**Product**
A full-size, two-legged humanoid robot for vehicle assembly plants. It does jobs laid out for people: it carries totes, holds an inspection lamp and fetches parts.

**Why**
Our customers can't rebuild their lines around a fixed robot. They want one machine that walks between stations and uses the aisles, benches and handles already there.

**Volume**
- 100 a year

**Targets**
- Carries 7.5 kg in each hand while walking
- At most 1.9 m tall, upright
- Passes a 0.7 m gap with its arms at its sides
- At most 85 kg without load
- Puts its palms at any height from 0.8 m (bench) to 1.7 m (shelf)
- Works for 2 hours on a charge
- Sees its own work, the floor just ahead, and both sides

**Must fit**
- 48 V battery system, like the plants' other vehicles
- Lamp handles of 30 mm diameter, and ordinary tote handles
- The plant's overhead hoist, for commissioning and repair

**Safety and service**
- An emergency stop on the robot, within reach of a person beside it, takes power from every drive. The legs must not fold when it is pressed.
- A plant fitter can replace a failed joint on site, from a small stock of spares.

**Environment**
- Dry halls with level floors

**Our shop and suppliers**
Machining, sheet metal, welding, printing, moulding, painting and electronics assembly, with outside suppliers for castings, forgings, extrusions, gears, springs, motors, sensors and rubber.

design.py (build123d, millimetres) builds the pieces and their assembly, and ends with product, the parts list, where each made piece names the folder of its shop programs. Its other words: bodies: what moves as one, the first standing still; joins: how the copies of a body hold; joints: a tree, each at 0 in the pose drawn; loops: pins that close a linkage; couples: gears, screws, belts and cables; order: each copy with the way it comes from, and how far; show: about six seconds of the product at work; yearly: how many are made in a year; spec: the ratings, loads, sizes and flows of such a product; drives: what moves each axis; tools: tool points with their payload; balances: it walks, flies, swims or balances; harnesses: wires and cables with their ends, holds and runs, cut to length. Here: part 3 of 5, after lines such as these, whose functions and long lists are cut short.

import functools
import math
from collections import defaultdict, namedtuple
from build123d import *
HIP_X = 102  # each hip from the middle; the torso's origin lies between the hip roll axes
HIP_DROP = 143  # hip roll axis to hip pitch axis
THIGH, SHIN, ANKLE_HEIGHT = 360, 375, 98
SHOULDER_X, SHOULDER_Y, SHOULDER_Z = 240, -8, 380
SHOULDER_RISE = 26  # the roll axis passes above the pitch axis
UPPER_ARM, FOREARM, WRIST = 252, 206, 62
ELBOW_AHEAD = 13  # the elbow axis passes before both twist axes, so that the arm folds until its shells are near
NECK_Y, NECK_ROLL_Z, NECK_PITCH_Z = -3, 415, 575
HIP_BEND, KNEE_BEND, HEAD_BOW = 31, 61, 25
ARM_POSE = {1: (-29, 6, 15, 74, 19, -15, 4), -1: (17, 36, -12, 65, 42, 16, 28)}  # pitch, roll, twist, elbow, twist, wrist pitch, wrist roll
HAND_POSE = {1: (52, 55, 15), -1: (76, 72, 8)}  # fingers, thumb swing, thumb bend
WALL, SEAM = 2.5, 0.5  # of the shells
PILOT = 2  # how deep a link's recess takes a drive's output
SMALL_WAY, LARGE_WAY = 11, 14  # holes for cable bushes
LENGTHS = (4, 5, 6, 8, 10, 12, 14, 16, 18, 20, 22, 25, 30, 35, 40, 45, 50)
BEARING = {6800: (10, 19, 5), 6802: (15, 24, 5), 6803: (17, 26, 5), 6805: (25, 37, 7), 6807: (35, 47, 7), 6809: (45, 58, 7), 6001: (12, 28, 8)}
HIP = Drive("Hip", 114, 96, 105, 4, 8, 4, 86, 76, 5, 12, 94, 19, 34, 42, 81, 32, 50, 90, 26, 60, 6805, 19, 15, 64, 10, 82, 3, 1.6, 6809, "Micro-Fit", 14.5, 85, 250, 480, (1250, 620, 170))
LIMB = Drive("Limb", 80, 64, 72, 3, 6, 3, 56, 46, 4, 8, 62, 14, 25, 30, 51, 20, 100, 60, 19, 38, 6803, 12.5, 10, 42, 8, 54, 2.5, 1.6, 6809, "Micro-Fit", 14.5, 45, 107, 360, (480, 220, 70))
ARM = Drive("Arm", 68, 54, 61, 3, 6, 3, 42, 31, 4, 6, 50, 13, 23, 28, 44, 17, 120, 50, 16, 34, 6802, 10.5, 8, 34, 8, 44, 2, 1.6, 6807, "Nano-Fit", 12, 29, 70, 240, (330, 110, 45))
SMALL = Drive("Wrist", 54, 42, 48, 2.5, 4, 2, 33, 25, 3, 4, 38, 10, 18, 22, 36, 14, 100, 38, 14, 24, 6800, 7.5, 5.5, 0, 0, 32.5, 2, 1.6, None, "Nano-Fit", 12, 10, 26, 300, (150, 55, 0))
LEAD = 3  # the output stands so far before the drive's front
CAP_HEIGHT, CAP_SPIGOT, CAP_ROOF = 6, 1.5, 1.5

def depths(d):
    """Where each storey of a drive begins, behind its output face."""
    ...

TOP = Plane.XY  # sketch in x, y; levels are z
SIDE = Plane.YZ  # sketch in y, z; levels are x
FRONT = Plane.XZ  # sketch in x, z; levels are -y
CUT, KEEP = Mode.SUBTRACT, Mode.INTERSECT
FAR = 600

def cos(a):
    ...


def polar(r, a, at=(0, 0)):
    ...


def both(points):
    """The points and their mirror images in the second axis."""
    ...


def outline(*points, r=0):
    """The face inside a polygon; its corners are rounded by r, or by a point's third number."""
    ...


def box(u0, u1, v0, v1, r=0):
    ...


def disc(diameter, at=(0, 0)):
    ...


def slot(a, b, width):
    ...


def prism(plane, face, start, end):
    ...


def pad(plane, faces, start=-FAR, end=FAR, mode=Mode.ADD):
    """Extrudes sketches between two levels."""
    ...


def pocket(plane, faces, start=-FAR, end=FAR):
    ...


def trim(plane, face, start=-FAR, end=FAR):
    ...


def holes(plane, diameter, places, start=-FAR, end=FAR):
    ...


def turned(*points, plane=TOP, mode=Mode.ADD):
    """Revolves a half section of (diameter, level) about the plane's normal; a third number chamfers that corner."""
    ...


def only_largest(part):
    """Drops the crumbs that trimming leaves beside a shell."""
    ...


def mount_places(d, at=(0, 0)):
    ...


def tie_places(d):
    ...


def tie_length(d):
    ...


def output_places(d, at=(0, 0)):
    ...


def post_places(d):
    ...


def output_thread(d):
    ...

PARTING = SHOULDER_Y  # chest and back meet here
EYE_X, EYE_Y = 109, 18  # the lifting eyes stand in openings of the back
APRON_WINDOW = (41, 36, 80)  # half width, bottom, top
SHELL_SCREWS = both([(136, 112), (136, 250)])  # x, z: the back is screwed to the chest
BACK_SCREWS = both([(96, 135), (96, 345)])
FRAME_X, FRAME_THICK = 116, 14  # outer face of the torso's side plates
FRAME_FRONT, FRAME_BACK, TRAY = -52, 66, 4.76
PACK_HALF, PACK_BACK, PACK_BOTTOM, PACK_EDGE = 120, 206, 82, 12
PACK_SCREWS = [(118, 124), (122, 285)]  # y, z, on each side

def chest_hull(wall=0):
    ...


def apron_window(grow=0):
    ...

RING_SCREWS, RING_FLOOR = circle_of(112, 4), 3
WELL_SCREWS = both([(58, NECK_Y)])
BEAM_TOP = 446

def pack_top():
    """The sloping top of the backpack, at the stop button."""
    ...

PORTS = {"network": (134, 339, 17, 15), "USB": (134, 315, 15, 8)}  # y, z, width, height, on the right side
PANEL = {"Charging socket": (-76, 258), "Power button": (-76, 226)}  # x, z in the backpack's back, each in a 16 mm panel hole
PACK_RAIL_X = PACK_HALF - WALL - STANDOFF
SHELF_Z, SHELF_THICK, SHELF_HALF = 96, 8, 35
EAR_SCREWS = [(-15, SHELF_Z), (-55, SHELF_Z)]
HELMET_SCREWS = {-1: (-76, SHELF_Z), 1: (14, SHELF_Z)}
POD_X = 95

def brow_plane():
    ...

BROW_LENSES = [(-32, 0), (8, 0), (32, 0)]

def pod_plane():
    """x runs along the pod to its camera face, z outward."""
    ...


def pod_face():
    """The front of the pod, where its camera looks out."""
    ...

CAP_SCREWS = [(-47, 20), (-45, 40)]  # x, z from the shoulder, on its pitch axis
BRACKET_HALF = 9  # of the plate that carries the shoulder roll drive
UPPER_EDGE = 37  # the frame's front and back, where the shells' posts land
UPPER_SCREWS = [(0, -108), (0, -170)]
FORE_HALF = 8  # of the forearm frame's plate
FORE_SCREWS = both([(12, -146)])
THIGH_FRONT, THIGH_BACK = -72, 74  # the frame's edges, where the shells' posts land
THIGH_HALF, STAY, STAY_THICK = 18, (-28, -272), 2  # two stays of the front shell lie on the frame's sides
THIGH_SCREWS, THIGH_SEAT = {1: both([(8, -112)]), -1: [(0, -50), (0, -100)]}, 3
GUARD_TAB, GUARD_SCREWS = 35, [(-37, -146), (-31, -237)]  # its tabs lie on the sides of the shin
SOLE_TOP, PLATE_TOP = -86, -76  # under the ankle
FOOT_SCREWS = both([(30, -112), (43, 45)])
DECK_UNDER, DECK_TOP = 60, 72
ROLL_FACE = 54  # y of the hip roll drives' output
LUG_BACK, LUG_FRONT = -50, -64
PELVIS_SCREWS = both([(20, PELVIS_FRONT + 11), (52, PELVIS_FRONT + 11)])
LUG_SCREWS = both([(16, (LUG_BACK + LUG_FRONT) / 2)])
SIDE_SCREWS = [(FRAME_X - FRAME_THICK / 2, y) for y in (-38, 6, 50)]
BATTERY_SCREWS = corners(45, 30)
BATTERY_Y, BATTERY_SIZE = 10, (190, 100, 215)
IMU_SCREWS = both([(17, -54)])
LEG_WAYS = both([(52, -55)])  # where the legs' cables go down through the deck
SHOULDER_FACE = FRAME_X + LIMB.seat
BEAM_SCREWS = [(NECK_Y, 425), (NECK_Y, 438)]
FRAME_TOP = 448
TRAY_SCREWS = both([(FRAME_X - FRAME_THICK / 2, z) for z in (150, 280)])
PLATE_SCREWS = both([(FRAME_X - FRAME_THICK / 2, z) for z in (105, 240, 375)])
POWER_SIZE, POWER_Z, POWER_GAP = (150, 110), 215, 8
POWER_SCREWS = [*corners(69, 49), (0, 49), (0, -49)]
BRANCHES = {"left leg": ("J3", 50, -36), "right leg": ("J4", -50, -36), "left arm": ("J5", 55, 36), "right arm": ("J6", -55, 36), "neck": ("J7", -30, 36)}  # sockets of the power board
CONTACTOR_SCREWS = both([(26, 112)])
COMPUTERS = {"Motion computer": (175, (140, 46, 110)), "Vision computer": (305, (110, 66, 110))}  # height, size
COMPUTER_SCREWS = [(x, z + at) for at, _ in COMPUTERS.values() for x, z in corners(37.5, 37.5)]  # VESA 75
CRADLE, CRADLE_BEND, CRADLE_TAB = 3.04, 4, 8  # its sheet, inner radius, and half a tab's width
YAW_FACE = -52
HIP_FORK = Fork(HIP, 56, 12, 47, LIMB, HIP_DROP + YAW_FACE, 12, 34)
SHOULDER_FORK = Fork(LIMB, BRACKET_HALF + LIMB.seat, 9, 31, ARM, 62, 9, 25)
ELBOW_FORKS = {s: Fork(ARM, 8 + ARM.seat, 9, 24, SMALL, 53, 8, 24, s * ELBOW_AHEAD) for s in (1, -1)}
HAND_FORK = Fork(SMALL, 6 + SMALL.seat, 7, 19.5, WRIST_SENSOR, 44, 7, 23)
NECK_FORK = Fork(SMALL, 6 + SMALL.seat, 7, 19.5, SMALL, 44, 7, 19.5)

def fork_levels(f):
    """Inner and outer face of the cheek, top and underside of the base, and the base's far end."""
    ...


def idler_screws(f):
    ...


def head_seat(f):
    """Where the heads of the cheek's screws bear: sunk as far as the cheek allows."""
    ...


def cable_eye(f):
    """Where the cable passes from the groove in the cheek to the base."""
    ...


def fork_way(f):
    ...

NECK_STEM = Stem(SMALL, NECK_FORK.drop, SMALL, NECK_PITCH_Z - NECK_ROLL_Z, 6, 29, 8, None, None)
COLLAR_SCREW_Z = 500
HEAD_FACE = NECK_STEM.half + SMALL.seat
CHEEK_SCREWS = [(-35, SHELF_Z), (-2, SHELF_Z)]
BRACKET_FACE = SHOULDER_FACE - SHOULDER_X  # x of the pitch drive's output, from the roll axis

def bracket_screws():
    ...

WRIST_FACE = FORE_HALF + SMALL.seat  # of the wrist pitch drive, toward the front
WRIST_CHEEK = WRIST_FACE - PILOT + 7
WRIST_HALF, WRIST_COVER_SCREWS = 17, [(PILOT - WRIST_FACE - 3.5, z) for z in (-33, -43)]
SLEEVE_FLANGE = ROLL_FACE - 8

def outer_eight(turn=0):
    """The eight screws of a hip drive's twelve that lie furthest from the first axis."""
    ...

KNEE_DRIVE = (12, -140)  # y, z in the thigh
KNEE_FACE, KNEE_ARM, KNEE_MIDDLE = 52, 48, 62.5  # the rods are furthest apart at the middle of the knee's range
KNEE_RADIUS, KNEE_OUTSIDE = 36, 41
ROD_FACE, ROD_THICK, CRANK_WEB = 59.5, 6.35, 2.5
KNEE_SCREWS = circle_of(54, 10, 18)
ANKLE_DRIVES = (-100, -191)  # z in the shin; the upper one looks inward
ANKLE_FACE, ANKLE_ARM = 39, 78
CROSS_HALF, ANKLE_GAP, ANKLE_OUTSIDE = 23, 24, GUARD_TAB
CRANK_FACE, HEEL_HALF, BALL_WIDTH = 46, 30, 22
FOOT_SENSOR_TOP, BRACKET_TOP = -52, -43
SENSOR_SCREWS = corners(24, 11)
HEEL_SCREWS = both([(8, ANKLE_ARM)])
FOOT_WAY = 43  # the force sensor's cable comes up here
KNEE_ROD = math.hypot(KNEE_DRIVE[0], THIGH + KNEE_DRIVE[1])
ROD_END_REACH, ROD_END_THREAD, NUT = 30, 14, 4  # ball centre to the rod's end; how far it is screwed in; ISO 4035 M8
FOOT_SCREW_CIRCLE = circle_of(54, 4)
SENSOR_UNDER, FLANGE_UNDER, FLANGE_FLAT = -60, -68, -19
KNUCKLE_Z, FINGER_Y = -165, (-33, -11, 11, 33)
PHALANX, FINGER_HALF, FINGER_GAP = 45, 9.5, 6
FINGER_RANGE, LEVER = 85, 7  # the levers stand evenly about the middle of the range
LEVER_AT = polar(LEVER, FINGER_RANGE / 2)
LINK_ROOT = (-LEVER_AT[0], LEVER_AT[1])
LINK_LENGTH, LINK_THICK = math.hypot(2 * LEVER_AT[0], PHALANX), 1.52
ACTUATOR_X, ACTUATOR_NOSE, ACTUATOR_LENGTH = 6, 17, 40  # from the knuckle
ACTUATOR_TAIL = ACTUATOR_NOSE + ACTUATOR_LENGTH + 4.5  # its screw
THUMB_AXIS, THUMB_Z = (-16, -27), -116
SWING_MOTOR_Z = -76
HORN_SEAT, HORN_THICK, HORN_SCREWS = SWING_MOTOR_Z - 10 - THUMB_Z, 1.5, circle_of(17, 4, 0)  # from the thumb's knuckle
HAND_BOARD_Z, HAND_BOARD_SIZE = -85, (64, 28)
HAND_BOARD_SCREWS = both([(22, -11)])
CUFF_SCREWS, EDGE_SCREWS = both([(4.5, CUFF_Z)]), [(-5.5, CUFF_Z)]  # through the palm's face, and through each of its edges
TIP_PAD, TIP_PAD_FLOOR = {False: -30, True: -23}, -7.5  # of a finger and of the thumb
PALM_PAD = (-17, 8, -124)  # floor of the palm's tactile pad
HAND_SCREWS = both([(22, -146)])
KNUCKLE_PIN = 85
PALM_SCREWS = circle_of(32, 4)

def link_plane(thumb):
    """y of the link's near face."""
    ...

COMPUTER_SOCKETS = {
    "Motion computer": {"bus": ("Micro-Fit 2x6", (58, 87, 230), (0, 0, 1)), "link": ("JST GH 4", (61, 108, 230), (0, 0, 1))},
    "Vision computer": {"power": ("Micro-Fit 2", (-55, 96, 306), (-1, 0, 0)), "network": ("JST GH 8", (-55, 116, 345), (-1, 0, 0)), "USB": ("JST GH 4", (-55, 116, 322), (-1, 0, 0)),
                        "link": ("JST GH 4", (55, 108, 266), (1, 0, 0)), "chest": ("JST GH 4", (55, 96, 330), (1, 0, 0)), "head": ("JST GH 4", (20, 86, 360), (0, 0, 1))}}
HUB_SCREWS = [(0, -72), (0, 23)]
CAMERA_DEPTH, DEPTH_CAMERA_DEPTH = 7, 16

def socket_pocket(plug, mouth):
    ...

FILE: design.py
def make_port(name):
    _, _, width, height = PORTS[name]
    with BuildPart() as p:
        pad(TOP, box(0.03 - width / 2, width / 2 - 0.03, 0.03 - height / 2, height / 2 - 0.03, 1), -16, 0)
        pad(TOP, box(-width / 2 - 1, width / 2 + 1, -height / 2 - 1, height / 2 + 1, 1), 0, 0.8)
        pocket(TOP, box(1.5 - width / 2, width / 2 - 1.5, 1.5 - height / 2, height / 2 - 1.5), -10, 1)
    return p.part


def make_lifting_eye():
    """DIN 580, M8."""
    with BuildPart() as p:
        turned((0, -13), (8, -13, 0.8), (8, 0), (20, 0), (20, 3), (10, 6), (0, 6))
        with Locations(Plane.YZ.offset(0) * Pos(0, 18)):
            Torus(14, 4)
    return p.part


def make_camera():
    """A camera module that looks along z; the wall's inner face is z = 0."""
    with BuildPart() as p:
        pad(TOP, box(-6, 6, -6, 6, 1.5), -CAMERA_DEPTH, 0)
        socket_pocket("JST SH 4", TOP.offset(-CAMERA_DEPTH).reverse())
        turned((0, 0), (8.9, 0), (8.9, 2.5), (6, 2.5), (0, 3.2))
    return p.part


def make_depth_camera():
    """Stereo pair and colour camera, looking along z."""
    with BuildPart() as p:
        pad(TOP, slot((-30, 0), (30, 0), 19), -DEPTH_CAMERA_DEPTH, 0)
        socket_pocket("JST SH 4", TOP.offset(-DEPTH_CAMERA_DEPTH).reverse())
        pad(TOP, [disc(8.6, at) for at in BROW_LENSES], 0, 2.4)
    return p.part


def make_bezel():
    """The recess in the apron: a sloping floor, under a roof that hides the camera."""
    _, bottom, top = APRON_WINDOW
    side = outline((-130, 20), (-109, bottom), (-90, 60), (-114.5, top), (-130, top))
    with BuildPart() as p:
        pad(FRONT, apron_window(-0.1), 82, 130)
        add(chest_hull(), mode=KEEP)
        add(prism(FRONT, apron_window(-2), 0, FAR) & prism(SIDE, side, -FAR, FAR), mode=CUT)
        trim(SIDE, outline((-130, 20), (-104, bottom - 1), (-86, 60), (-111, top + 1), (-130, top + 1)))
        holes(bezel_roof(), 9, BROW_LENSES, -8, 4)
    return only_largest(p.part)


def bezel_roof():
    """The inner face of the roof, where the camera is bonded."""
    (y0, z0), (y1, z1) = (-86, 60), (-111, APRON_WINDOW[2] + 1)
    return Plane((0, (y0 + y1) / 2 + 2.5, (z0 + z1) / 2 - 2.1), x_dir=(1, 0, 0), z_dir=(0, z0 - z1, y1 - y0))


LAMP_AT, LAMP_D = (31.7, 0, -148), 30  # in the right hand


def make_lamp():
    """A cordless inspection lamp; its handle lies along z."""
    with BuildPart() as p:
        turned((0, -50), (LAMP_D, -50, 3), (LAMP_D, 55), (0, 55))
        pad(TOP, box(-16, 16, -14, 14, 8), 55, 205)
        turned((0, 205), (34, 205, 2), (34, 250, 5), (0, 250))
        pocket(SIDE, box(-8, 8, 65, 198, 3), -15, -20)
    return p.part


# ---------------------------------------------------------------- putting it together
PLACES, BODIES, FRAMES = defaultdict(list), defaultdict(list), {}
JOINTS, DRIVEN, COUPLES, LOOPS, JOINS, ORDER, TOOLS, HARNESSES = [], [], [], [], [], [], [], []
X, Y, Z = Vector(1, 0, 0), Vector(0, 1, 0), Vector(0, 0, 1)
OVER, ROUND = Rot(0, 180, 0), Rot(0, 0, 180)
NAMES = {1: "left", -1: "right"}
ARM_JOINTS = ("shoulder pitch", "shoulder roll", "arm twist", "elbow", "forearm twist", "wrist pitch", "wrist roll")
FINGERS = ("index", "middle", "ring", "little")


def point(at, *place_):
    return [round(v, 3) for v in (at * Pos(*place_)).position]


def direction(at, way):
    return [round(v, 6) for v in (at * Pos(way)).position - at.position]


def facing(way, origin=(0, 0, 0), up=Z):
    """A place whose z looks along way, with its y toward up."""
    return Plane(origin, x_dir=Vector(up).cross(Vector(way)), z_dir=way).location


def place(piece, body, at):
    PLACES[piece].append(at)
    BODIES[body].append(f"{piece}-{len(PLACES[piece])}")
    return BODIES[body][-1]


def copies(name, piece):
    return [at * piece for at in PLACES[name]]


def put(steps, names, at=None, *moves):
    """A step of the order: the moves lead from the place outward, in the frame at."""
    step = {"put": names if isinstance(names, list) else [names]}
    if len(moves) == 1:
        step.update({"from": direction(at, moves[0].normalized()), "travel": round(moves[0].length, 1)})
    elif moves:
        step["path"] = [direction(at, move) for move in moves]
    steps.append(step)
    return names


def group(steps, name):
    """Begins a sub-assembly, and gives the list of its steps."""
    steps.append({"group": name, "steps": []})
    return steps[-1]["steps"]


def fasten(steps, body, at, plane, places, head, way, size, length, kind="Screw M", aside=None, sunk=0):
    """Screws whose heads bear at the level head and look along way (1 or -1) from the plane. In a narrow place they come in from aside."""
    out = at * plane.location * Pos(0, 0, head)
    names = [place(f"{kind}{size}x{length}", body, out * Pos(*p) * (OVER if way < 0 else Pos())) for p in places]
    return put(steps, names, at, plane.z_dir * way * (length + sunk + 2), *([aside] if aside else []))


def longest(room):
    return max(length for length in LENGTHS if length <= room - 0.45)


def joint(name, on, origin, axis, angle=0, span=None, kind="hinge"):
    """A body on its hinge; span is the range from upright, and angle the pose."""
    at = FRAMES[on] * Pos(*origin)
    FRAMES[name] = at * Location((0, 0, 0), tuple(axis), angle)
    JOINTS.append({"name": name, "type": kind, "on": on, "moves": name, "at": point(at, 0, 0, 0), "axis": direction(at, axis)})
    if span:
        JOINTS[-1]["range"] = [round(end - angle, 2) for end in span]
    return FRAMES[name]


def bearing(number, inner_body, outer_body, at):
    return [place(f"Bearing {number} inner", inner_body, at), place(f"Bearing {number} outer", outer_body, at)]


Unit = namedtuple("Unit", "drive group at case housing board output")
UNITS = {}


def drive(steps, d, name, case, at, out, out_at, brake=False, axis=None):
    """Builds the drive of a joint aside. Its housing is on the body case, its output on the body out."""
    z, width, rotor, own = depths(d), BEARING[d.bearing][2], f"{name} rotor", group(steps, f"{name} drive")
    JOINTS.append({"name": rotor, "type": "hinge", "on": case, "moves": rotor, "at": point(at, 0, 0, 0), "axis": direction(at, Z)})

    def part(piece, body, where=at):
        return place(f"{d.name} {piece}", body, where)

    housing = put(own, part("housing", case))
    stator = put(own, part("stator", case), at, Z * (z.cap - d.gear + 5))
    spindle = group(own, f"{name} spindle")
    shaft = put(spindle, part("shaft", rotor))
    magnets = put(spindle, part("rotor", rotor), at, Z * z.wall)
    rear = put(spindle, bearing(d.bearing, rotor, case, at * Pos(0, 0, -z.wall - width)), at, -Z * 30)
    front = put(spindle, bearing(d.bearing, rotor, case, at * Pos(0, 0, -z.shield - 1 - width)), at, Z * 30)
    put(own, f"@{name} spindle", at, Z * (z.board - d.gear + 5))
    shield = put(own, part("shield", case), at, Z * 30)
    gear = [part("wave generator", rotor), part("circular spline", case), part("flexspline", out, out_at), part("bearing ring", case), part("output", out, out_at)]
    put(own, gear, at, Z * 30)
    seal = put(own, part("lip seal", case), at, Z * 10)
    fasten(own, case, at, TOP, tie_places(d), tie_length(d) + 0.5 - d.seat, 1, d.bolt, tie_length(d))
    post = put(own, part("encoder tube", out, out_at), at, Z * (z.board + 3))
    if brake:
        coil, lining = put(own, [part("brake", case), part("brake disc", rotor)], at, -Z * 25)
        JOINS.extend([[coil, housing, "glue"], [lining, shaft, "glue"]])
    motor_magnet = put(own, part("motor magnet", rotor), at, -Z * 15)
    output_magnet = put(own, part("output magnet", out, out_at), at, -Z * 15)
    board = put(own, part("board", case, at * Pos(0, 0, -z.board) * Rot(180, 0, 0)), at, -Z * 12)
    put(own, part("cap", case), at, -Z * 15)
    fasten(own, case, at, TOP, post_places(d), d.cap_bolt - z.rear, -1, d.cap_bolt, longest(CAP_HEIGHT + d.board + 2 * d.cap_bolt))
    JOINS.extend([[stator, housing, "glue"], [magnets, shaft, "glue"], [rear[0], shaft, "press"], [front[0], shaft, "press"], [rear[1], housing, "press"], [front[1], shield, "press"],
                  [gear[0], shaft, "glue"], [seal, gear[3], "press"], [post, gear[4], "glue"], [motor_magnet, shaft, "glue"], [output_magnet, post, "glue"]])
    hinge = next(j for j in JOINTS if j["name"] == name)
    turns = Vector(hinge["axis"]).dot(Vector(direction(at, Z))) * (1 if out == name else -1)
    COUPLES.append({"follows": rotor, "drive": name, "ratio": -d.ratio * round(turns), "between": [gear[0], gear[2]], "unit": True})
    DRIVEN.append({"joint": name, "by": [stator, magnets], "rated": d.rated, "peak": d.peak, "speed": d.speed, "brake": brake})
    UNITS[name] = Unit(d, f"@{name} drive", at, case, housing, board, gear[4])
    return UNITS[name]


def mount(steps, unit, thread=None):
    """Slides a drive into its ring, back first, and screws it down."""
    d, head = unit.drive, -LEAD - unit.drive.bolt - 0.5
    put(steps, unit.group, unit.at, Z * (depths(d).stub - d.seat + 45))
    fasten(steps, unit.case, unit.at, TOP, mount_places(d), head, 1, d.bolt, longest(d.seat + head + (thread or 3 * d.bolt)))


def on_output(steps, d, body, at, head, places=None):
    """The screws that hold a link on the output at; their heads bear at the level head."""
    fasten(steps, body, at, TOP, places or output_places(d), head, 1, d.out_bolt, longest(head + min(output_thread(d), 2 * d.out_bolt + 1)))


def line(steps, copy, body, at, hole):
    """Bonds a bush into a hole that a cable passes."""
    JOINS.append([put(steps, place(f"Cable bush {hole}", body, at), at, Z * 6), copy, "glue"])


def fit_fork(steps, f, name, body, at, travel=20):
    """Screws a fork's base onto its output."""
    fork = put(steps, place(name, body, at), at, Z * travel)
    on_output(steps, f.base, body, at * base_output(f), f.base_thick - PILOT)
    line(steps, fork, body, at * Pos(0, f.aside, fork_levels(f)[2]), fork_way(f))


def cheek_output(f):
    return facing(X, (f.face, 0, 0))


def base_output(f):
    return Pos(0, f.aside, -f.drop)


def close_fork(steps, f, name, body, at, unit, *moves):
    """Fits the idler cheek with its bearing."""
    end, width = fork_levels(f)[4], BEARING[f.drive.idler][2]
    own = group(steps, f"{body} idler")
    cheek = put(own, place(name, body, at))
    rings = put(own, bearing(f.drive.idler, unit.case, body, at * facing(-X, (end, 0, 0))), at, X * 15)
    JOINS.extend([[rings[1], cheek, "press"], [rings[0], unit.housing.replace("housing", "cap"), "press"]])
    put(steps, f"@{body} idler", at, *(moves or [-X * 25]))
    places, size = idler_screws(f)
    fasten(steps, body, at, SIDE, places, end - width - 2, -1, size, longest(width + 2 + 2.5 * size))


def crossing(a, ra, b, rb, side):
    """Where two circles cross; side picks one of the two places."""
    far = math.dist(a, b)
    return polar(ra, math.degrees(math.atan2(b[1] - a[1], b[0] - a[0]) + side * math.acos((ra ** 2 + far ** 2 - rb ** 2) / (2 * ra * far))), a)


def build_frame():
    t = FRAMES["torso"] = Rot(0, 0, -90) * Pos(0, 0, ANKLE_HEIGHT + SHIN * cos(KNEE_BEND - HIP_BEND) + THIGH * cos(HIP_BEND) + HIP_DROP)
    deck = put(ORDER, place("Deck", "torso", t))
    for at in LEG_WAYS:
        line(ORDER, deck, "torso", t * Pos(*at, DECK_TOP), LARGE_WAY)
    put(ORDER, place("Pelvis", "torso", t), t, -Z * 30)
    fasten(ORDER, "torso", t, TOP, PELVIS_SCREWS, DECK_TOP - 6.5, 1, 6, 16)
    put(ORDER, [place("Side plate", "torso", t * Pos(s * (FRAME_X - FRAME_THICK / 2), 0, 0)) for s in (1, -1)], t, Z * 30)
    fasten(ORDER, "torso", t, TOP, both(SIDE_SCREWS), DECK_UNDER + 6.5, -1, 6, 16)
    put(ORDER, place("Neck beam", "torso", t), t, Z * 80)
    for s in (1, -1):
        fasten(ORDER, "torso", t, SIDE, BEAM_SCREWS, s * (FRAME_X - 5), s, 4, 18)
    put(ORDER, [place("Lifting eye", "torso", t * Pos(s * EYE_X, EYE_Y, FRAME_TOP)) for s in (1, -1)], t, Z * 20)

def build_leg(s):
    n, t = NAMES[s], FRAMES["torso"]
    out, sided, across = X * s, ROUND if s < 0 else Pos(), Vector(direction(t, X))
    roll, yaw, hip, knee = (f"{n} {name}" for name in ("hip roll", "hip yaw", "hip pitch", "knee"))
    sleeve = joint(roll, "torso", (s * HIP_X, 0, 0), -Y * s, 0, (-20, 35))
    fork = joint(yaw, roll, (0, 0, 0), Z * s, 0, (-40, 40))
    thigh = joint(hip, yaw, (0, 0, -HIP_DROP), -X, HIP_BEND, (-30, 100))
    shin = joint(knee, hip, (0, 0, -THIGH), X, KNEE_BEND, (0, 125))

    # hip
    face = facing(-Y, (0, ROLL_FACE, 0))
    mount(ORDER, drive(ORDER, HIP, roll, "torso", t * Pos(s * HIP_X, 0, 0) * face, roll, sleeve * face, True))
    body = put(ORDER, place("Hip sleeve", roll, sleeve), sleeve, -Y * 130)
    on_output(ORDER, HIP, roll, sleeve * face, ROLL_FACE - SLEEVE_FLANGE, outer_eight())
    own, at = group(ORDER, f"{n} hip lug"), t * Pos(s * HIP_X, 0, 0)
    lug = put(own, place("Hip lug", "torso", at))
    rings = put(own, bearing(6807, roll, "torso", at * facing(-Y, (0, LUG_BACK, 0))), at, Y * 15)
    JOINS.extend([[rings[0], body, "press"], [rings[1], lug, "press"]])
    put(ORDER, f"@{n} hip lug", at, -Y * 30)
    fasten(ORDER, "torso", at, TOP, LUG_SCREWS, DECK_TOP - 6.5, 1, 6, 16, aside=-Y * 60, sunk=6.5)
    f, at = HIP_FORK, fork * Pos(0, 0, -HIP_DROP) * sided * Rot(180, 0, 0)
    mount(ORDER, drive(ORDER, LIMB, yaw, roll, sleeve * Pos(0, 0, YAW_FACE) * OVER, yaw, at * base_output(f)), 8)
    fit_fork(ORDER, f, "Hip fork", yaw, at, 30)

    # thigh
    crank = f"{n} knee crank"
    crank_at = joint(crank, hip, (0, *KNEE_DRIVE), X, KNEE_BEND - KNEE_MIDDLE) * facing(out, out * KNEE_FACE)
    pitch_unit = drive(ORDER, HIP, hip, hip, thigh * facing(out, out * f.face), yaw, at * cheek_output(f), True)
    knee_unit = drive(ORDER, HIP, crank, hip, thigh * facing(out, (s * KNEE_FACE, *KNEE_DRIVE)), crank, crank_at, True)
    DRIVEN[-1]["joint"] = knee
    own = group(ORDER, f"{n} thigh")
    frame = put(own, place("Thigh frame", hip, thigh))
    mount(own, pitch_unit)
    mount(own, knee_unit)
    put(own, place("Knee crank", crank, crank_at), crank_at, Z * 20)
    on_output(own, HIP, crank, crank_at, CRANK_WEB, outer_eight())
    knee_rings = {way: put(own, bearing(6805, knee, hip, thigh * facing(-X * way, (way * THIGH_HALF, 0, -THIGH))), thigh, X * way * 15) for way in (s, -s)}
    put(ORDER, f"@{n} thigh", fork, -out * 6, -Y * 200)
    on_output(ORDER, HIP, yaw, at * cheek_output(f), head_seat(f) - f.face)
    close_fork(ORDER, f, "Hip idler cheek", yaw, at, pitch_unit)

    # shin
    pitch, tilt, bend = f"{n} ankle pitch", f"{n} ankle roll", KNEE_BEND - HIP_BEND
    cross = joint(pitch, knee, (0, 0, -SHIN), -X, bend, (-30, 50))
    foot = joint(tilt, pitch, (0, 0, 0), -Y * s, 0, (-22, 22))
    cranks = []
    for z, way, name in zip(ANKLE_DRIVES, (-s, s), (f"{n} upper crank", f"{n} lower crank")):
        arm = joint(name, knee, (0, 0, z), -X, bend) * facing(X * way, X * way * ANKLE_FACE, Y)
        cranks.append((name, z, way, arm, drive(ORDER, LIMB, name, knee, shin * facing(X * way, (way * ANKLE_FACE, 0, z)), name, arm, True)))
    DRIVEN[-2].update({"joint": pitch, "with": tilt, "rated": 2 * LIMB.rated, "peak": 140})
    DRIVEN[-1].update({"joint": tilt, "with": pitch, "peak": 80})
    own = group(ORDER, f"{n} shin")
    bone = put(own, place("Shin frame", knee, shin))
    for name, z, way, arm, unit in cranks:
        mount(own, unit)
        put(own, place("Ankle crank", name, arm), arm, Z * 20)
        on_output(own, LIMB, name, arm, CRANK_FACE - ANKLE_FACE - 3.5)
    put(own, place("Ankle cross", pitch, cross), shin, -Z * 50)
    for way in (1, -1):
        rings = put(own, bearing(6001, pitch, knee, shin * facing(-X * way, (way * ANKLE_OUTSIDE, 0, -SHIN))), shin, X * way * 15)
        pin = put(own, place("Ankle pin", pitch, cross * facing(X * way, X * way * ANKLE_OUTSIDE)), cross, X * way * 30)
        JOINS.extend([[rings[1], bone, "press"], [rings[0], pin, "glue"]])
    put(ORDER, f"@{n} shin", shin, -Z * 90)

    # knee
    turned_shin = shin * Rot(-KNEE_MIDDLE, 0, 0)
    for way, piece, places, head, length in ((s, "Knee flange", KNEE_SCREWS, ROD_FACE - KNEE_OUTSIDE - 8, 20), (-s, "Knee hub", KNEE_SCREWS[::2], 3, 14)):
        hub_at = turned_shin * facing(X * way, X * way * KNEE_OUTSIDE)
        hub = put(ORDER, place(piece, knee, hub_at), hub_at, Z * 35)
        fasten(ORDER, knee, hub_at, TOP, places, head, 1, 5, length, aside=Y * 120, sunk=8)
        # the bare journal is primed, and set in the inner ring with medium-strength retaining compound
        JOINS.extend([[knee_rings[way][0], hub, "glue"], [knee_rings[way][1], frame, "press"]])
    for way, name in ((1, f"{n} rear knee rod"), (-1, f"{n} front knee rod")):
        eye = (s * ROD_FACE, way * KNEE_ARM, 0)
        joint(name, crank, eye, X)
        top, bottom = Vector(point(FRAMES[crank], *eye)), Vector(point(turned_shin, *eye))
        rod_at = Plane(top + across * s * 0.3, x_dir=bottom - top, z_dir=across * s).location
        own = group(ORDER, name)
        rod = put(own, place("Knee rod", name, rod_at))
        JOINS.extend([bush, rod, "press"] for bush in put(own, [place("Knee rod bush", name, rod_at * Pos(x, 0, 0.15)) for x in (0, KNEE_ROD)], rod_at, Z * 12))
        put(ORDER, f"@{name}", rod_at, Z * 20)
        put(ORDER, [place("Knee rod pin", on, facing(across * s, centre + across * s * 7)) for on, centre in ((crank, top), (knee, bottom))], rod_at, Z * 25)
        LOOPS.append({"between": [name, knee], "at": list(bottom), "axis": list(across)})

    # foot
    own = group(ORDER, f"{n} foot")
    plate = put(own, place("Foot plate", tilt, foot))
    put(own, place("Foot force sensor", tilt, foot), foot, Z * 20)
    fasten(own, tilt, foot, TOP, FOOT_SCREW_CIRCLE, SOLE_TOP + 5.5, -1, 5, 12)
    put(own, place("Foot cover", tilt, foot), foot, Z * 70)
    fasten(own, tilt, foot, TOP, FOOT_SCREWS, SOLE_TOP + 4, -1, 2.9, 13, "Tapping screw ")
    JOINS.append([put(own, place("Sole", tilt, foot * Pos(0, 0, -ANKLE_HEIGHT)), foot, -Z * 20), plate, "glue"])
    bracket = put(own, place("Ankle bracket", tilt, foot), foot, Z * 40)
    fasten(own, tilt, foot, TOP, SENSOR_SCREWS, BRACKET_TOP, 1, 5, 18)
    line(own, bracket, tilt, foot * Pos(0, FOOT_WAY, BRACKET_TOP), SMALL_WAY)
    roll_rings = {way: put(own, bearing(6001, pitch, tilt, foot * facing(-Y * way, Y * way * ANKLE_OUTSIDE)), foot, Y * way * 15) for way in (1, -1)}
    put(ORDER, f"@{n} foot", foot, -Z * 90)
    for way, rings in roll_rings.items():
        pin = put(ORDER, place("Ankle pin", pitch, cross * facing(Y * way, Y * way * ANKLE_OUTSIDE)), cross, Y * way * 30)
        JOINS.extend([[rings[1], bracket, "press"], [rings[0], pin, "glue"]])
    put(ORDER, place("Heel post", tilt, foot), foot, Y * 60)
    fasten(ORDER, tilt, foot, TOP, HEEL_SCREWS, BRACKET_TOP + 21, 1, 6, 30, aside=Y * 80, sunk=31)
    for (name, z, way, arm, _), piece in zip(cranks, ("Long ankle rod", "Short ankle rod")):
        rod, eye = name.replace("crank", "ankle rod"), (way * (CRANK_FACE + BALL_WIDTH / 2), ANKLE_ARM, 0)
        top, bottom = Vector(point(FRAMES[name], *eye)), Vector(point(foot, way * (HEEL_HALF + BALL_WIDTH / 2), ANKLE_ARM, 0))
        along = (bottom - top).normalized()
        JOINTS.append({"name": rod, "type": "ball", "on": name, "moves": rod, "at": list(top), "axis": list(along)})
        LOOPS.append({"between": [rod, tilt], "type": "ball", "at": list(bottom)})
        ends = [facing(along, top, along.cross(across)), facing(-along, bottom, along.cross(across))]
        own = group(ORDER, rod)
        put(own, place(piece, rod, ends[0] * Pos(0, 0, ROD_END_REACH)))
        for k, (end, on) in enumerate(zip(ends, (name, tilt))):
            head = group(own, f"{rod} end {k + 1}")
            put(head, [place("Rod end", rod, end), place("Rod end ball", on, facing(across, end.position))])
            put(head, place("Lock nut", rod, end * Pos(0, 0, ROD_END_REACH - NUT)), end, Z * 25)
            put(own, f"@{rod} end {k + 1}", end, -Z * 20)
        put(ORDER, f"@{rod}", foot, Y * 60)
        put(ORDER, [place("Screw M8x30", on, facing(across * way, end.position + across * way * BALL_WIDTH / 2)) for end, on in zip(ends, (name, tilt))], foot, X * way * 32)


def dress_leg(s):
    n = NAMES[s]
    hip, knee = f"{n} hip pitch", f"{n} knee"
    thigh, shin = FRAMES[hip], FRAMES[knee]
    for way, piece, edge in ((1, "Thigh front shell", -THIGH_FRONT), (-1, "Thigh back shell", -THIGH_BACK)):
        put(ORDER, place(piece, hip, thigh), thigh, -Y * way * 150)
        fasten(ORDER, hip, thigh, FRONT, THIGH_SCREWS[way], edge + way * THIGH_SEAT, way, 3, 8)
    put(ORDER, place("Shin guard", knee, shin), shin, -Y * 40)
    for way in (1, -1):
        fasten(ORDER, hip, thigh, SIDE, [STAY], way * (THIGH_HALF + STAY_THICK), way, 3, 8)
        fasten(ORDER, knee, shin, SIDE, GUARD_SCREWS, way * (GUARD_TAB + 3), way, 3, 10, aside=-Y * 200, sunk=22)


def build_digit(steps, name, on, knuckle, angle, thumb=False):
    """Two segments and the link between them, in the frame of the knuckle. Gives the first segment and the link's pin."""
    middle, link = f"{name} tip", f"{name} link"
    FRAMES[f"{name} root"] = knuckle
    first = joint(name, f"{name} root", (0, 0, 0), Y, angle, (0, FINGER_RANGE))
    JOINTS[-1]["on"] = on
    centre = polar(PHALANX, -90 - angle)
    eye = crossing(centre, LEVER, LINK_ROOT, LINK_LENGTH, -1)
    curl = FINGER_RANGE / 2 - angle - math.degrees(math.atan2(eye[1] - centre[1], eye[0] - centre[0]))
    tip = joint(middle, name, (0, 0, -PHALANX), Y, curl)
    joint(link, f"{name} root", (LINK_ROOT[0], 0, LINK_ROOT[1]), Y)
    JOINTS[-1]["on"] = on
    LOOPS.append({"between": [link, middle], "at": point(knuckle, eye[0], 0, eye[1]), "axis": direction(knuckle, Y)})
    short, long = (18, 24) if thumb else (10, 18)

    def pin(into, length, body, at, x, z, travel=26):
        return put(into, place(f"Pin 2x{length}", body, at * facing(Y, (x, -length / 2, z))), at, Y * travel)

    def close(into):
        segment = put(into, place("Thumb segment" if thumb else "Finger segment", name, first), first, X * 30)
        JOINS.append([pin(into, long, name, first, 0, -PHALANX), segment, "press"])
        return segment

    own = group(steps, f"{name} end")
    end = put(own, place("Thumb tip" if thumb else "Fingertip", middle, tip))
    cushion = put(own, place("Tactile pad", middle, tip * facing(-X, (TIP_PAD_FLOOR, 0, TIP_PAD[thumb]))), tip, -X * 10)
    link_at = knuckle * Plane((LINK_ROOT[0], link_plane(thumb), LINK_ROOT[1]), x_dir=(eye[0] - LINK_ROOT[0], 0, eye[1] - LINK_ROOT[1]), z_dir=Y).location
    put(own, place("Finger link", link, link_at), link_at, -X * 20)
    JOINS.extend([[cushion, end, "glue"], [pin(own, short, middle, tip, *LEVER_AT), end, "press"]])
    segment = close(own) if thumb else None
    put(steps, f"@{name} end", first, -Z * 40)
    root_pin = pin(steps, short, on, knuckle, *LINK_ROOT, 110)
    if not thumb:
        segment = close(steps)
        JOINS.append([pin(steps, long, name, first, *LEVER_AT), segment, "press"])
    return segment, root_pin


def build_hand(steps, s, body):
    """The right hand is the left one's mirror image: its frame is turned round, and its y counts the other way."""
    n, (bend, swing, thumb_bend) = NAMES[s], HAND_POSE[s]
    hand = FRAMES[body] * (ROUND if s < 0 else Pos())
    own = group(steps, f"{n} hand")
    palm = put(own, place(f"{n.title()} palm", body, FRAMES[body]))
    x, y, z = PALM_PAD
    JOINS.append([put(own, place("Tactile pad", body, hand * facing(-X, (x, s * y, z))), hand, -X * 15), palm, "glue"])

    # thumb
    name, thumb, (x, y) = f"{n} thumb swing", f"{n} thumb", THUMB_AXIS
    base = joint(name, body, (s * x, y, THUMB_Z), -Z * s, swing, (0, 90))
    knuckle = base * Plane((0, 0, 0), x_dir=Z, z_dir=Y).location
    shaft_at = base * Pos(0, 0, SWING_MOTOR_Z - THUMB_Z)
    unit = put(own, [place("Thumb motor", body, FRAMES[body] * Pos(s * x, y, SWING_MOTOR_Z)), place("Thumb motor hub", name, shaft_at)], hand, X * 40)
    aside = group(own, thumb)
    holder = put(aside, place("Thumb base", name, knuckle))
    horn = put(aside, place("Thumb horn", name, base * Pos(0, 0, HORN_SEAT)), base, Z * 10)
    fasten(aside, name, base, TOP, HORN_SCREWS, HORN_SEAT + HORN_THICK, 1, 2.2, 6.5, "Tapping screw ")
    bent = knuckle * Rot(0, thumb_bend, 0) * FRONT.location
    bender = put(aside, [place("Thumb motor", name, knuckle * facing(Y, up=X)), place("Thumb motor hub", thumb, bent)], knuckle, -X * 45)
    segment, root_pin = build_digit(aside, thumb, name, knuckle, thumb_bend, True)
    axle = put(aside, place("Thumb shaft", thumb, bent), knuckle, Y * 30)
    put(own, f"@{thumb}", knuckle, -X * 9.5, -Z * 50)
    DRIVEN.extend({"joint": driven, "by": by, "rated": 0.5, "peak": 0.75, "speed": 180} for driven, by in ((name, unit), (thumb, bender)))
    JOINS.extend([[unit[0], palm, "glue"], [bender[0], holder, "glue"], [root_pin, holder, "press"], [axle, segment, "glue"], [axle, bender[1], "glue"], [horn, unit[1], "glue"]])

    # fingers
    for finger, y in zip(FINGERS[::s], FINGER_Y):
        name, knuckle = f"{n} {finger} finger", hand * Pos(0, y, KNUCKLE_Z)
        rod, lever = f"{name} screw", polar(LEVER, FINGER_RANGE / 2 - bend)
        JOINTS.append({"name": rod, "type": "slide", "on": body, "moves": rod, "at": point(knuckle, ACTUATOR_X, 0, ACTUATOR_NOSE), "axis": direction(knuckle, -Z),
                       "range": [round(lever[1] - LEVER_AT[1] - 0.2, 2), round(lever[1] + LEVER_AT[1] + 0.2, 2)]})
        unit = put(own, [place("Finger actuator", body, knuckle), place("Finger actuator rod", rod, knuckle * Pos(0, 0, lever[1]))], knuckle, X * 30)
        fasten(own, body, knuckle, SIDE, [(0, ACTUATOR_TAIL)], ACTUATOR_X + 2, 1, 2.2, 6.5, "Tapping screw ")
        _, root_pin = build_digit(own, name, body, knuckle, bend)
        JOINS.append([root_pin, palm, "glue"])
        LOOPS.append({"between": [rod, name], "type": "slot", "at": point(knuckle, lever[0], 0, lever[1]), "axis": direction(knuckle, Y), "along": direction(knuckle, X)})
        DRIVEN.append({"joint": name, "by": unit, "rated": 0.5, "peak": 0.75, "speed": 180})  # 150 N on the lever at either end of its range
    JOINS.append([put(own, place("Knuckle pin", body, hand * facing(Y, (0, -KNUCKLE_PIN / 2, KNUCKLE_Z))), hand, Y * 100), palm, "glue"])
    put(own, place("Hand board", body, hand * facing(X, (ACTUATOR_X, 0, HAND_BOARD_Z))), hand, X * 30)
    fasten(own, body, hand, SIDE, [(u, v + HAND_BOARD_Z) for u, v in HAND_BOARD_SCREWS], ACTUATOR_X + 1, 1, 2.2, 6.5, "Tapping screw ")
    return hand, palm


def build_arm(s):
    n, t, pose = NAMES[s], FRAMES["torso"], ARM_POSE[s]
    out, sided = X * s, ROUND if s < 0 else Pos()
    pitch, roll, twist, elbow, turn, flex, tilt = (f"{n} {name}" for name in ARM_JOINTS)
    shoulder = joint(pitch, "torso", (s * SHOULDER_X, SHOULDER_Y, SHOULDER_Z), -X, pose[0], (-60, 170))
    lift = joint(roll, pitch, (0, 0, SHOULDER_RISE), -Y * s, pose[1], (-5, 120))
    upper = joint(twist, roll, (0, 0, 0), Z * s, pose[2], (-100, 100))
    bent = joint(elbow, twist, (0, -ELBOW_AHEAD, -UPPER_ARM), -X, pose[3], (0, 125))
    fore = joint(turn, elbow, (0, ELBOW_AHEAD, 0), -Z * s, pose[4], (-100, 100))
    wrist = joint(flex, turn, (0, 0, -FOREARM), -Y * s, pose[5], (-60, 60))
    joint(tilt, flex, (0, 0, -WRIST), -X, pose[6], (-45, 45))

    # shoulder
    bracket = shoulder * sided
    output = bracket * facing(X, (BRACKET_FACE, 0, 0), Y)
    mount(ORDER, drive(ORDER, LIMB, pitch, "torso", t * facing(out, (s * SHOULDER_FACE, SHOULDER_Y, SHOULDER_Z)), pitch, output, True))
    ring = t * facing(out, (s * FRAME_X, SHOULDER_Y, SHOULDER_Z))
    put(ORDER, place("Shoulder ring", "torso", ring), ring, Z * 40)
    fasten(ORDER, "torso", ring, TOP, RING_SCREWS, RING_FLOOR, 1, 3, 10)
    put(ORDER, place("Shoulder bracket", pitch, bracket), bracket, X * 40)
    on_output(ORDER, LIMB, pitch, output, 8, [(v, u) for u, v in bracket_screws()])
    f, fork = SHOULDER_FORK, lift * Rot(0, 0, -90)
    roll_unit = drive(ORDER, LIMB, roll, pitch, shoulder * facing(-Y, (0, -f.face, SHOULDER_RISE)), roll, fork * cheek_output(f), True)
    mount(ORDER, roll_unit)

    # upper arm
    g, elbow_fork = ELBOW_FORKS[s], bent * sided
    twist_unit = drive(ORDER, ARM, twist, twist, upper * base_output(f), roll, fork * base_output(f))
    elbow_unit = drive(ORDER, ARM, elbow, twist, upper * facing(out, (s * g.face, -ELBOW_AHEAD, -UPPER_ARM)), elbow, elbow_fork * cheek_output(g), True)
    own = group(ORDER, f"{n} upper arm")
    put(own, place("Upper arm frame", twist, upper))
    mount(own, twist_unit)
    mount(own, elbow_unit)
    fit_fork(own, f, "Shoulder fork", roll, fork)
    put(ORDER, f"@{n} upper arm", fork, X * 110)
    on_output(ORDER, LIMB, roll, fork * cheek_output(f), head_seat(f) - f.face)
    close_fork(ORDER, f, "Shoulder idler cheek", roll, fork, roll_unit)

    # forearm and wrist
    h, hand_fork = HAND_FORK, FRAMES[tilt] * sided
    wrist_output = wrist * facing(-Y, (0, -WRIST_FACE, 0))
    turn_unit = drive(ORDER, SMALL, turn, turn, fore * Pos(0, 0, -g.drop), elbow, elbow_fork * base_output(g))
    flex_unit = drive(ORDER, SMALL, flex, turn, fore * facing(-Y, (0, -WRIST_FACE, -FOREARM)), flex, wrist_output)
    tilt_unit = drive(ORDER, SMALL, tilt, flex, wrist * facing(out, (s * h.face, 0, -WRIST)), tilt, hand_fork * cheek_output(h))
    own = group(ORDER, f"{n} forearm")
    put(own, place("Forearm frame", turn, fore * Rot(0, 0, 90)))
    mount(own, turn_unit)
    mount(own, flex_unit)
    fit_fork(own, g, f"{n.title()} elbow fork", elbow, elbow_fork)
    put(own, place("Wrist link", flex, wrist), wrist, -Y * 70)
    on_output(own, SMALL, flex, wrist_output, WRIST_CHEEK - 2 - WRIST_FACE)
    mount(own, tilt_unit)
    put(ORDER, f"@{n} forearm", elbow_fork, X * 100)
    on_output(ORDER, ARM, elbow, elbow_fork * cheek_output(g), head_seat(g) - g.face)
    close_fork(ORDER, g, f"{n.title()} elbow idler cheek", elbow, elbow_fork, elbow_unit)

    # hand
    hand, palm = build_hand(ORDER, s, tilt)
    own = group(ORDER, f"{n} hand fork")
    put(own, place("Wrist force sensor", tilt, hand))
    fit_fork(own, h, "Hand fork", tilt, hand)
    put(own, place("Hand flange", tilt, hand), hand, -Z * 20)
    fasten(own, tilt, hand, TOP, PALM_SCREWS, FLANGE_UNDER + 3.5, -1, 3, 10)
    put(ORDER, f"@{n} hand fork", hand, X * 70)
    on_output(ORDER, SMALL, tilt, hand * cheek_output(h), head_seat(h) - h.face)
    put(ORDER, f"@{n} hand", hand, -X * 40)
    fasten(ORDER, tilt, hand, SIDE, CUFF_SCREWS, FLANGE_FLAT - 4, -1, 3, 10)
    for way in (1, -1):
        fasten(ORDER, tilt, hand, FRONT, EDGE_SCREWS, way * (4 - FLANGE_FLAT), way, 3, 10)
    TOOLS.append({"on": palm, "at": point(hand, -25, 0, -150), "payload_kg": 7.5})


def dress_arm(s):
    n = NAMES[s]
    pitch, twist, turn, flex, tilt = (f"{n} {name}" for name in ("shoulder pitch", "arm twist", "forearm twist", "wrist pitch", "wrist roll"))
    cap = FRAMES[pitch] * (ROUND if s < 0 else Pos())
    put(ORDER, place("Shoulder cap", pitch, cap), cap, Z * 130)
    put(ORDER, place("Wrist cover", flex, FRAMES[flex]), FRAMES[flex], -Y * 80)
    for way, half in ((1, "front"), (-1, "back")):
        fasten(ORDER, flex, FRAMES[flex], SIDE, WRIST_COVER_SCREWS, way * (WRIST_HALF + 11), way, 3, 16)
        fasten(ORDER, pitch, cap, FRONT, CAP_SCREWS, way * (BRACKET_HALF + 4), way, 3, 10)
        put(ORDER, place(f"Upper arm {half} shell", twist, FRAMES[twist]), FRAMES[twist], -Y * way * 55)
        fasten(ORDER, twist, FRAMES[twist], FRONT, UPPER_SCREWS, way * (UPPER_EDGE + 3), way, 3, 8)
        put(ORDER, place(f"Forearm {half} shell", turn, FRAMES[turn]), FRAMES[turn], -Y * way * 55)
    fasten(ORDER, turn, FRAMES[turn], FRONT, FORE_SCREWS, -FORE_HALF - 3, -1, 2.9, 25, "Tapping screw ")
    hand = FRAMES[tilt] * (ROUND if s < 0 else Pos())
    own = group(ORDER, f"{n} hand back")
    back = put(own, place(f"{n.title()} hand back", tilt, FRAMES[tilt]))
    JOINS.append([put(own, place(f"{n.title()} hand light", tilt, FRAMES[tilt]), hand, X * 15), back, "glue"])
    put(ORDER, f"@{n} hand back", hand, X * 40)
    fasten(ORDER, tilt, hand, SIDE, HAND_SCREWS, 3, 1, 2.2, 9.5, "Tapping screw ")


def build_neck():
    """The neck has three axes and the waist none"""
    t, f = FRAMES["torso"], NECK_FORK
    lean = joint("neck roll", "torso", (0, NECK_Y, NECK_ROLL_Z), Y, 0, (-12, 12))
    neck = joint("neck yaw", "neck roll", (0, 0, 0), Z, 0, (-60, 60))
    level = joint("neck pitch", "neck yaw", (0, 0, NECK_PITCH_Z - NECK_ROLL_Z), X, HEAD_BOW, (-25, 25))
    fork, output = lean * Rot(0, 0, -90) * Rot(180, 0, 0), level * facing(X, (HEAD_FACE, 0, 0))
    mount(ORDER, drive(ORDER, SMALL, "neck roll", "torso", t * facing(-Y, (0, NECK_Y - f.face, NECK_ROLL_Z)), "neck roll", fork * cheek_output(f)))
    yaw_unit = drive(ORDER, SMALL, "neck yaw", "neck yaw", neck * OVER * base_output(f), "neck roll", fork * base_output(f))
    drive(ORDER, SMALL, "neck pitch", "neck yaw", neck * facing(X, (HEAD_FACE, 0, NECK_PITCH_Z - NECK_ROLL_Z)), "neck pitch", output)
    own = group(ORDER, "neck")
    put(own, place("Neck frame", "neck yaw", neck * OVER))
    mount(own, yaw_unit)
    fit_fork(own, f, "Neck fork", "neck roll", fork)
    put(ORDER, "@neck", t, -Y * 70)
    on_output(ORDER, SMALL, "neck roll", fork * cheek_output(f), head_seat(f) - f.face)


def build_head():
    t, neck, level = FRAMES["torso"], FRAMES["neck yaw"], FRAMES["neck pitch"]
    head, output = level * Rot(-HEAD_BOW, 0, 0), level * facing(X, (HEAD_FACE, 0, 0))
    put(ORDER, place("Neck well", "torso", t), t, Z * 180)
    fasten(ORDER, "torso", t, TOP, WELL_SCREWS, BEAM_TOP + 4, 1, 3, 10)
    put(ORDER, place("Neck collar", "neck yaw", neck), neck, Z * 140)
    for way in (1, -1):
        fasten(ORDER, "neck yaw", neck, FRONT, [(0, COLLAR_SCREW_Z - NECK_ROLL_Z)], way * (NECK_STEM.edge + 4), way, 3, 10)
    mount(ORDER, UNITS["neck pitch"])
    body = "neck pitch"
    put(ORDER, place("Head cheek", body, level), level, X * 20)
    on_output(ORDER, SMALL, body, output, SHELF_HALF - 3.3 - HEAD_FACE)
    put(ORDER, place("Head shelf", body, level), level, Z * 20)
    fasten(ORDER, body, level, TOP, [((HEAD_FACE - PILOT + SHELF_HALF) / 2, y) for y, _ in CHEEK_SCREWS], SHELF_Z + SHELF_THICK / 2, 1, 3, 14)
    put(ORDER, place("Camera hub", body, level * Pos(0, 0, SHELF_Z + SHELF_THICK / 2)), level, Z * 20)
    fasten(ORDER, body, level, TOP, HUB_SCREWS, SHELF_Z + SHELF_THICK / 2 + 2, 1, 3, 8)
    own = group(ORDER, "face")
    visor, eyes = put(own, place("Visor", body, head)), head * brow_plane().location * Pos(0, 0, -WALL)
    JOINS.append([put(own, place("Depth camera", body, eyes), eyes, -Z * 60), visor, "glue"])
    JOINS.append([put(own, place("Helmet front", body, head), level, Z * 90), visor, "glue"])
    for way, half in ((1, place("Helmet back", body, head)), (-1, "@face")):
        put(ORDER, half, level, Y * way * 160)
        for s in (1, -1):
            fasten(ORDER, body, level, SIDE, [HELMET_SCREWS[way]], s * (SHELF_HALF + 3), s, 3, 8)
    for s in (1, -1):
        n, own = NAMES[s].title(), group(ORDER, f"{NAMES[s]} ear")
        ear = put(own, place(f"{n} ear", body, head))
        JOINS.append([put(own, place(f"{n} light ring", body, head), head, X * s * 60), ear, "glue"])
        for plane in (pod_face().offset(-2.2 * WALL), Plane(pod_plane().from_local_coords((-87, 0, POD_X - 8.5)), x_dir=pod_plane().x_dir, z_dir=X)):
            origin, way, up = (Vector(s * v.X, v.Y, v.Z) for v in (plane.origin, plane.z_dir, plane.y_dir))
            at = head * facing(way, origin, up)
            JOINS.append([put(own, place("Ear camera", body, at), at, -Z * 5), ear, "glue"])
        put(ORDER, f"@{NAMES[s]} ear", head, X * s * 70)
        fasten(ORDER, body, level, SIDE, EAR_SCREWS, s * (SHELF_HALF + 3), s, 3, 8)


def fit_electrics():
    t = FRAMES["torso"]
    put(ORDER, place("Battery", "torso", t * Pos(0, BATTERY_Y, DECK_TOP)), t, Y * 160)
    fasten(ORDER, "torso", t, TOP, [(x, y + BATTERY_Y) for x, y in BATTERY_SCREWS], DECK_UNDER, -1, 6, 22)
    put(ORDER, place("Inertial unit", "torso", t * Pos(0, IMU_SCREWS[0][1], DECK_TOP)), t, -Y * 30)
    fasten(ORDER, "torso", t, TOP, IMU_SCREWS, DECK_TOP + 2, 1, 3, 8)
    tray, own = t * facing(-Y, (0, FRAME_FRONT, 0)), group(ORDER, "power tray")
    put(own, place("Board tray", "torso", tray))
    put(own, [place("Board spacer", "torso", tray * Pos(x, z + POWER_Z, TRAY)) for x, z in POWER_SCREWS], tray, Z * 10)
    put(own, place("Power board", "torso", tray * Pos(0, POWER_Z, TRAY + POWER_GAP)), tray, Z * 20)
    fasten(own, "torso", tray, TOP, [(x, z + POWER_Z) for x, z in POWER_SCREWS], TRAY + POWER_GAP + 1.6, 1, 3, 14)
    put(own, place("Contactor", "torso", tray * Pos(0, CONTACTOR_SCREWS[0][1], TRAY)), tray, Z * 20)
    fasten(own, "torso", tray, TOP, CONTACTOR_SCREWS, TRAY + 3, 1, 4, 8)
    put(ORDER, "@power tray", tray, Z * 40)
    fasten(ORDER, "torso", tray, TOP, TRAY_SCREWS, TRAY, 1, 4, 12)
    plate, own = t * facing(Y, (0, FRAME_BACK, 0)), group(ORDER, "computers")
    put(own, place("Back plate", "torso", plate))
    put(own, place("Computer cradle", "torso", plate * Pos(0, 0, TRAY)), plate, Z * 20)
    put(own, [place(name, "torso", plate * Pos(0, z, TRAY + CRADLE)) for name, (z, _) in COMPUTERS.items()], plate, Z * 70)
    fasten(own, "torso", plate, TOP, COMPUTER_SCREWS, 0, -1, 4, 16)
    put(ORDER, "@computers", plate, Z * 40)
    fasten(ORDER, "torso", plate, TOP, PLATE_SCREWS, TRAY, 1, 4, 12)


def dress_torso():
    t = FRAMES["torso"]
    put(ORDER, place("Back shell", "torso", t), t, Y * 180)
    fasten(ORDER, "torso", t, FRONT, BACK_SCREWS, -FRAME_BACK - TRAY - 3, -1, 3, 8)
    own = group(ORDER, "chest")
    chest = put(own, place("Chest shell", "torso", t))
    JOINS.extend([insert, chest, "press"] for insert in put(own, [place("Threaded insert", "torso", t * facing(Y, (x, PARTING - SEAM, z))) for x, z in SHELL_SCREWS], t, Y * 15))  # knurled and melted in
    bezel = put(own, place("Apron bezel", "torso", t), t, -Y * 40)
    eyes = t * bezel_roof().location
    JOINS.extend([[bezel, chest, "glue"], [put(own, place("Depth camera", "torso", eyes), eyes, -Z * 10), bezel, "glue"]])
    put(ORDER, "@chest", t, -Y * 160)
    fasten(ORDER, "torso", t, FRONT, SHELL_SCREWS, -PARTING - 2.5, -1, 3, 10)
    for s in (1, -1):
        put(ORDER, [place("Standoff", "torso", t * facing(X * s, (s * PACK_RAIL_X, *at))) for at in PACK_SCREWS], t, X * s * 8)
    own, button = group(ORDER, "backpack"), t * pack_top().location
    pack = put(own, place("Backpack", "torso", t))
    put(own, place("Stop button", "torso", button), button, Z * 45)
    put(own, place("Stop button nut", "torso", button * Pos(0, 0, -WALL)), button, -Z * 35)
    for name, (x, z) in PANEL.items():
        at = t * facing(Y, (x, PACK_BACK, z))
        put(own, place(name, "torso", at), at, Z * 25)
        put(own, place("Panel nut", "torso", at * Pos(0, 0, -WALL)), at, -Z * 22)
    for name, (y, z, _, _) in PORTS.items():
        JOINS.append([put(own, place(f"{name[0].upper()}{name[1:]} socket", "torso", t * facing(-X, (-PACK_HALF, y, z))), t, -X * 25), pack, "glue"])
    put(ORDER, "@backpack", t, Y * 120)
    for s in (1, -1):
        put(ORDER, [place("Countersunk screw", "torso", t * facing(X * s, (s * PACK_HALF, *at))) for at in PACK_SCREWS], t, X * s * 10)


def hold_lamp():
    fist = FRAMES["right wrist roll"] * facing(-Y, LAMP_AT)
    put(ORDER, place("Inspection lamp", "lamp", fist), fist, Z * 130)
    JOINTS.append({"name": "lamp", "type": "slide", "on": "right wrist roll", "moves": "lamp", "at": point(fist, 0, 0, 0), "axis": direction(fist, Z), "range": [0, 130], "loose": True})


# ---------------------------------------------------------------- wiring
# BATTERY  48 V from the pack, 10 A in work and 45 A for a second, behind its own 30 A fuse: silicone AWG12 to the power board.
#          The power button works the pack's own switch; the charging socket goes to its charge port, 5 A.
# +48V     BATTERY behind the contactor. Five fused branches: each leg 10 A, each arm 5 A, the neck 3 A. A branch runs with its CAN pair
#          from drive board to drive board, and ends at the foot's force sensor or the hand board. Its last hops are thinner:
#          the fuse clears a short in them, and the drives' current limits and the hand board's own fuse bound their load.
#          Each drive board carries its motor's bridge, both encoders and the brake's switch; motor and brake are soldered into it.
# +12V     made on each hand board, 1 A, for six finger drives with their own controllers; the tactile pads go to its analogue inputs.
# LOGIC    BATTERY behind 5 A, for both computers and their fans. The vision computer feeds the cameras and the two service sockets.
# STOP     BATTERY behind 2 A, for the inertial unit, and through the stop button for the contactor's coil and for the resistors
#          that charge the bus while the contactor closes. The button cuts all drives; the brakes of hip roll and pitch, knee, ankle, shoulder and elbow fall in.
PLUG_HEIGHT = {"Micro-Fit": 10.5, "Nano-Fit": 8}  # behind a drive's cap
GAUGES = {"leg": (20, 4.5), "shoulder": (22, 3), "arm": (24, 1.5), "hand": (26, 0.5), "sensor": (26, 0.1)}  # AWG and amps of the supply pair; silicone AWG20 bears 12 A
# the free lengths of each harness, from hold to hold
FREE = {
    "contactor coil": [70], "inertial unit": [60, 80], "motion computer": [60, 110, 140], "vision computer": [75, 105, 90], "computer link": [45],
    "neck feed": [55, 105, 150], "neck roll": [105, 140], "neck": [75], "brow camera": [120], "pod camera": [150], "side camera": [132], "stop button": [95, 105, 270],
    "chest camera": [95, 105, 140, 130], "network socket": [110], "USB socket": [110], "arm feed": [55, 115], "shoulder roll": [140, 180], "upper arm": [55, 105],
    "forearm": [60, 60], "wrist pitch": [105, 95], "wrist roll": [105, 120], "wrist sensor": [31], "elbow": [80, 120], "finger 1": [29], "finger 2": [19],
    "finger 3": [19], "finger 4": [29], "palm": [55], "palm spur": [88], "thumb": [90], "thumb spur": [150], "leg feed": [75, 140, 115, 120], "hip roll": [180, 70],
    "hip yaw": [225, 175], "thigh": [115, 49], "knee": [120, 333, 55], "shin": [130, 100], "ankle": [140, 155, 45], "finger 1 spur": [32, 155],
    "finger 2 spur": [24, 140], "finger 3 spur": [24, 140], "finger 4 spur": [32, 135], "head trunk": [110, 250, 140], "battery lead": [110, 110], "contactor": [58],
    "shoulder pitch": [150, 100], "charging socket": [180], "power button": [180]}
MOUNTS = []  # the steps that put the tie mounts of the next harness


def on(piece, body):
    """The copy of a piece on a body."""
    return next(name for name in BODIES[body] if name.rsplit("-", 1)[0] == piece)


def led(at, *points, s=1):
    """Points that a run is led along; s = -1 mirrors them for the right side."""
    return [point(at, s * x, y, z) for x, y, z in points]


def glued(copy, at, where, along, s=1):
    return {"by": "glue", "on": copy, "at": point(at, s * where[0], *where[1:]), "along": direction(at, Vector(s * along[0], *along[1:]).normalized())}


def tied(piece, body, where, normal, along, s=1, d=3.9, travel=12, *aside):
    """A tie mount on a face of a piece, and the hold that it gives."""
    where, normal, along = (Vector(s * x, y, z) for x, y, z in (where, normal, along))
    at = FRAMES[body] * Plane(where, x_dir=along, z_dir=normal).location
    base = put(MOUNTS, place("Tie mount", body, at), at, Z * travel, *aside)
    JOINS.append([base, on(piece, body), "glue"])
    return {"tie": base, "at": point(at, 0, 0, 3.6 + d / 2), "along": direction(at, X)}


def side_of(unit, at, way):
    """Which of a drive's two sockets lies toward way in the frame at; both carry the same four nets."""
    return 1 if Vector(direction(unit.at, X)).dot(Vector(direction(at, way))) > 0 else -1


def socket(unit, side):
    return {"board": unit.board, "ref": "J1" if side > 0 else "J2"}


def bow(unit, side):
    """From a socket over into the drive's hollow shaft, and through it."""
    d, rear = unit.drive, -depths(unit.drive).rear
    top, r = rear - PLUG_HEIGHT[d.plug], d.plug_at / 2
    return led(unit.at, (1.7 * r, 0, top - 0.7 * r), (r, 0, top - r), (0.3 * r, 0, top - 0.7 * r), (0, 0, top + 2), (0, 0, rear + 8), (0, 0, -8), s=side)


def over_fork(f, copy, at):
    """From the output under the cheek, along the groove and through the eye, to the output under the base."""
    inner, _, top, under, _ = fork_levels(f)
    x, z = f.face + 3.8, cable_eye(f)
    return [*led(at, (f.face - 1, 0, -0.5), (x - 0.5, 0, -6)), glued(copy, at, (x, 0, (z + 2) / 2), (0, 0, -1)),
            *led(at, (x - 1, 0, z + 6), (inner - 1, 0, z + 0.5), (10, 0, z - 1), (2, 0, top + 2), (0, 0, under + 2))]


def run(name, start, way, end):
    """Its holds, and its course with the free lengths; way is its points and holds in turn."""
    free = iter(FREE.get(name) or FREE.get(name.split(" ", 1)[-1]) or [0] * 9)
    holds, via = {}, [start, next(free)]
    for item in way:
        if isinstance(item, dict):
            holds[f"{end}{len(holds) + 1}"] = item
            via += [f"{end}{len(holds)}", next(free)]
        else:
            via.append(item)
    return holds, [*via, end]


def harness(name, start, end, way, wires, cover="twisted", after=None, spur=None):
    """wires: net, size and amps of each pin in turn. A spur is a second run from the same plug: its end, way and wires."""
    step = next(k for k, step in enumerate(ORDER) if after in step.get("put", ())) if after else len(ORDER) - 1
    ORDER[step + 1:step + 1] = MOUNTS
    made_up = {"name": name, "after": ORDER[step + len(MOUNTS)]["put"][0], "ends": {"a": start}, "holds": {}, "runs": [], "wires": []}
    MOUNTS.clear()
    for key, (far, course, cores) in zip("bc", [(end, way, wires), *[spur] * bool(spur)]):
        holds, via = run(name + " spur" * (key == "c"), "a", course, key)
        made_up["ends"][key] = far
        made_up["holds"].update(holds)
        made_up["runs"].append({"via": via, "cover": cover})
        first = len(made_up["wires"])
        made_up["wires"] += [[net, f"a.{first + k}", f"{key}.{k}", size, amps] for k, (net, size, amps) in enumerate(cores, 1)]
    HARNESSES.append(made_up)


def pair(plus, minus, awg, amps, colours=("red", "black"), kind="silicone"):
    return [(net, f"AWG{awg} {kind} {colour}", amps) for net, colour in zip((plus, minus), colours)]


def data(plus, minus, awg=26, kind="silicone"):
    return pair(plus, minus, awg, 0.05, ("yellow", "green"), kind)

def bus(name, start, end, way, gauge, nets=("+48V", "GND", "CANH", "CANL"), **more):
    """One hop of a branch. Its second housing goes on after the wires are threaded."""
    harness(name, start, {**end, "fitted_in_place": True} if "board" in end else end, way, pair(*nets[:2], *GAUGES[gauge], ("brown", "black")) + pair(*nets[2:], 26, 0.05, ("grey", "black")), **more)


def branch(name):
    """A limb's socket on the power board, and the names that its nets have there."""
    k = list(BRANCHES).index(name) + 1
    return power_board(BRANCHES[name][0]), (f"BRANCH{k}>+48V", "GND", f"CAN{k}H>CANH", f"CAN{k}L>CANL")


def lead(copy, at, where, out, row, pitch=1.2):
    return {"on": copy, "by": "lead", "at": point(at, *where), "out": direction(at, out), "row": direction(at, row), "pitch": pitch}


def plugged(copy, plug, at, where, out, row):
    return {"on": copy, "by": plug, "at": point(at, *where), "out": direction(at, Vector(out)), "row": direction(at, row)}


def computer(name, use):
    plug, where, out = COMPUTER_SOCKETS[name][use]
    return plugged(f"{name}-1", plug, FRAMES["torso"], where, out, Y)


def power_board(ref):
    return {"board": "Power board-1", "ref": ref}


def on_tray(x, d, z=285):
    return tied("Board tray", "torso", (x, FRAME_FRONT - TRAY, z), (0, -1, 0), (0, 0, 1), 1, d)


def on_battery(x, y, d):
    return tied("Battery", "torso", (x, y, DECK_TOP + BATTERY_SIZE[2]), (0, 0, 1), (0, 1, 0), 1, d)


def over_battery(x, d):
    """Up the tray, over its edge and along the battery's top."""
    t = FRAMES["torso"]
    return [on_tray(x, d), *led(t, (x, -57, 298 + d), (x, -35, 299 + d)), on_battery(x, 25, d)]


def camera_link():
    return pair("+5V", "GND", 30, 0.6) + data("D+", "D-", 30)
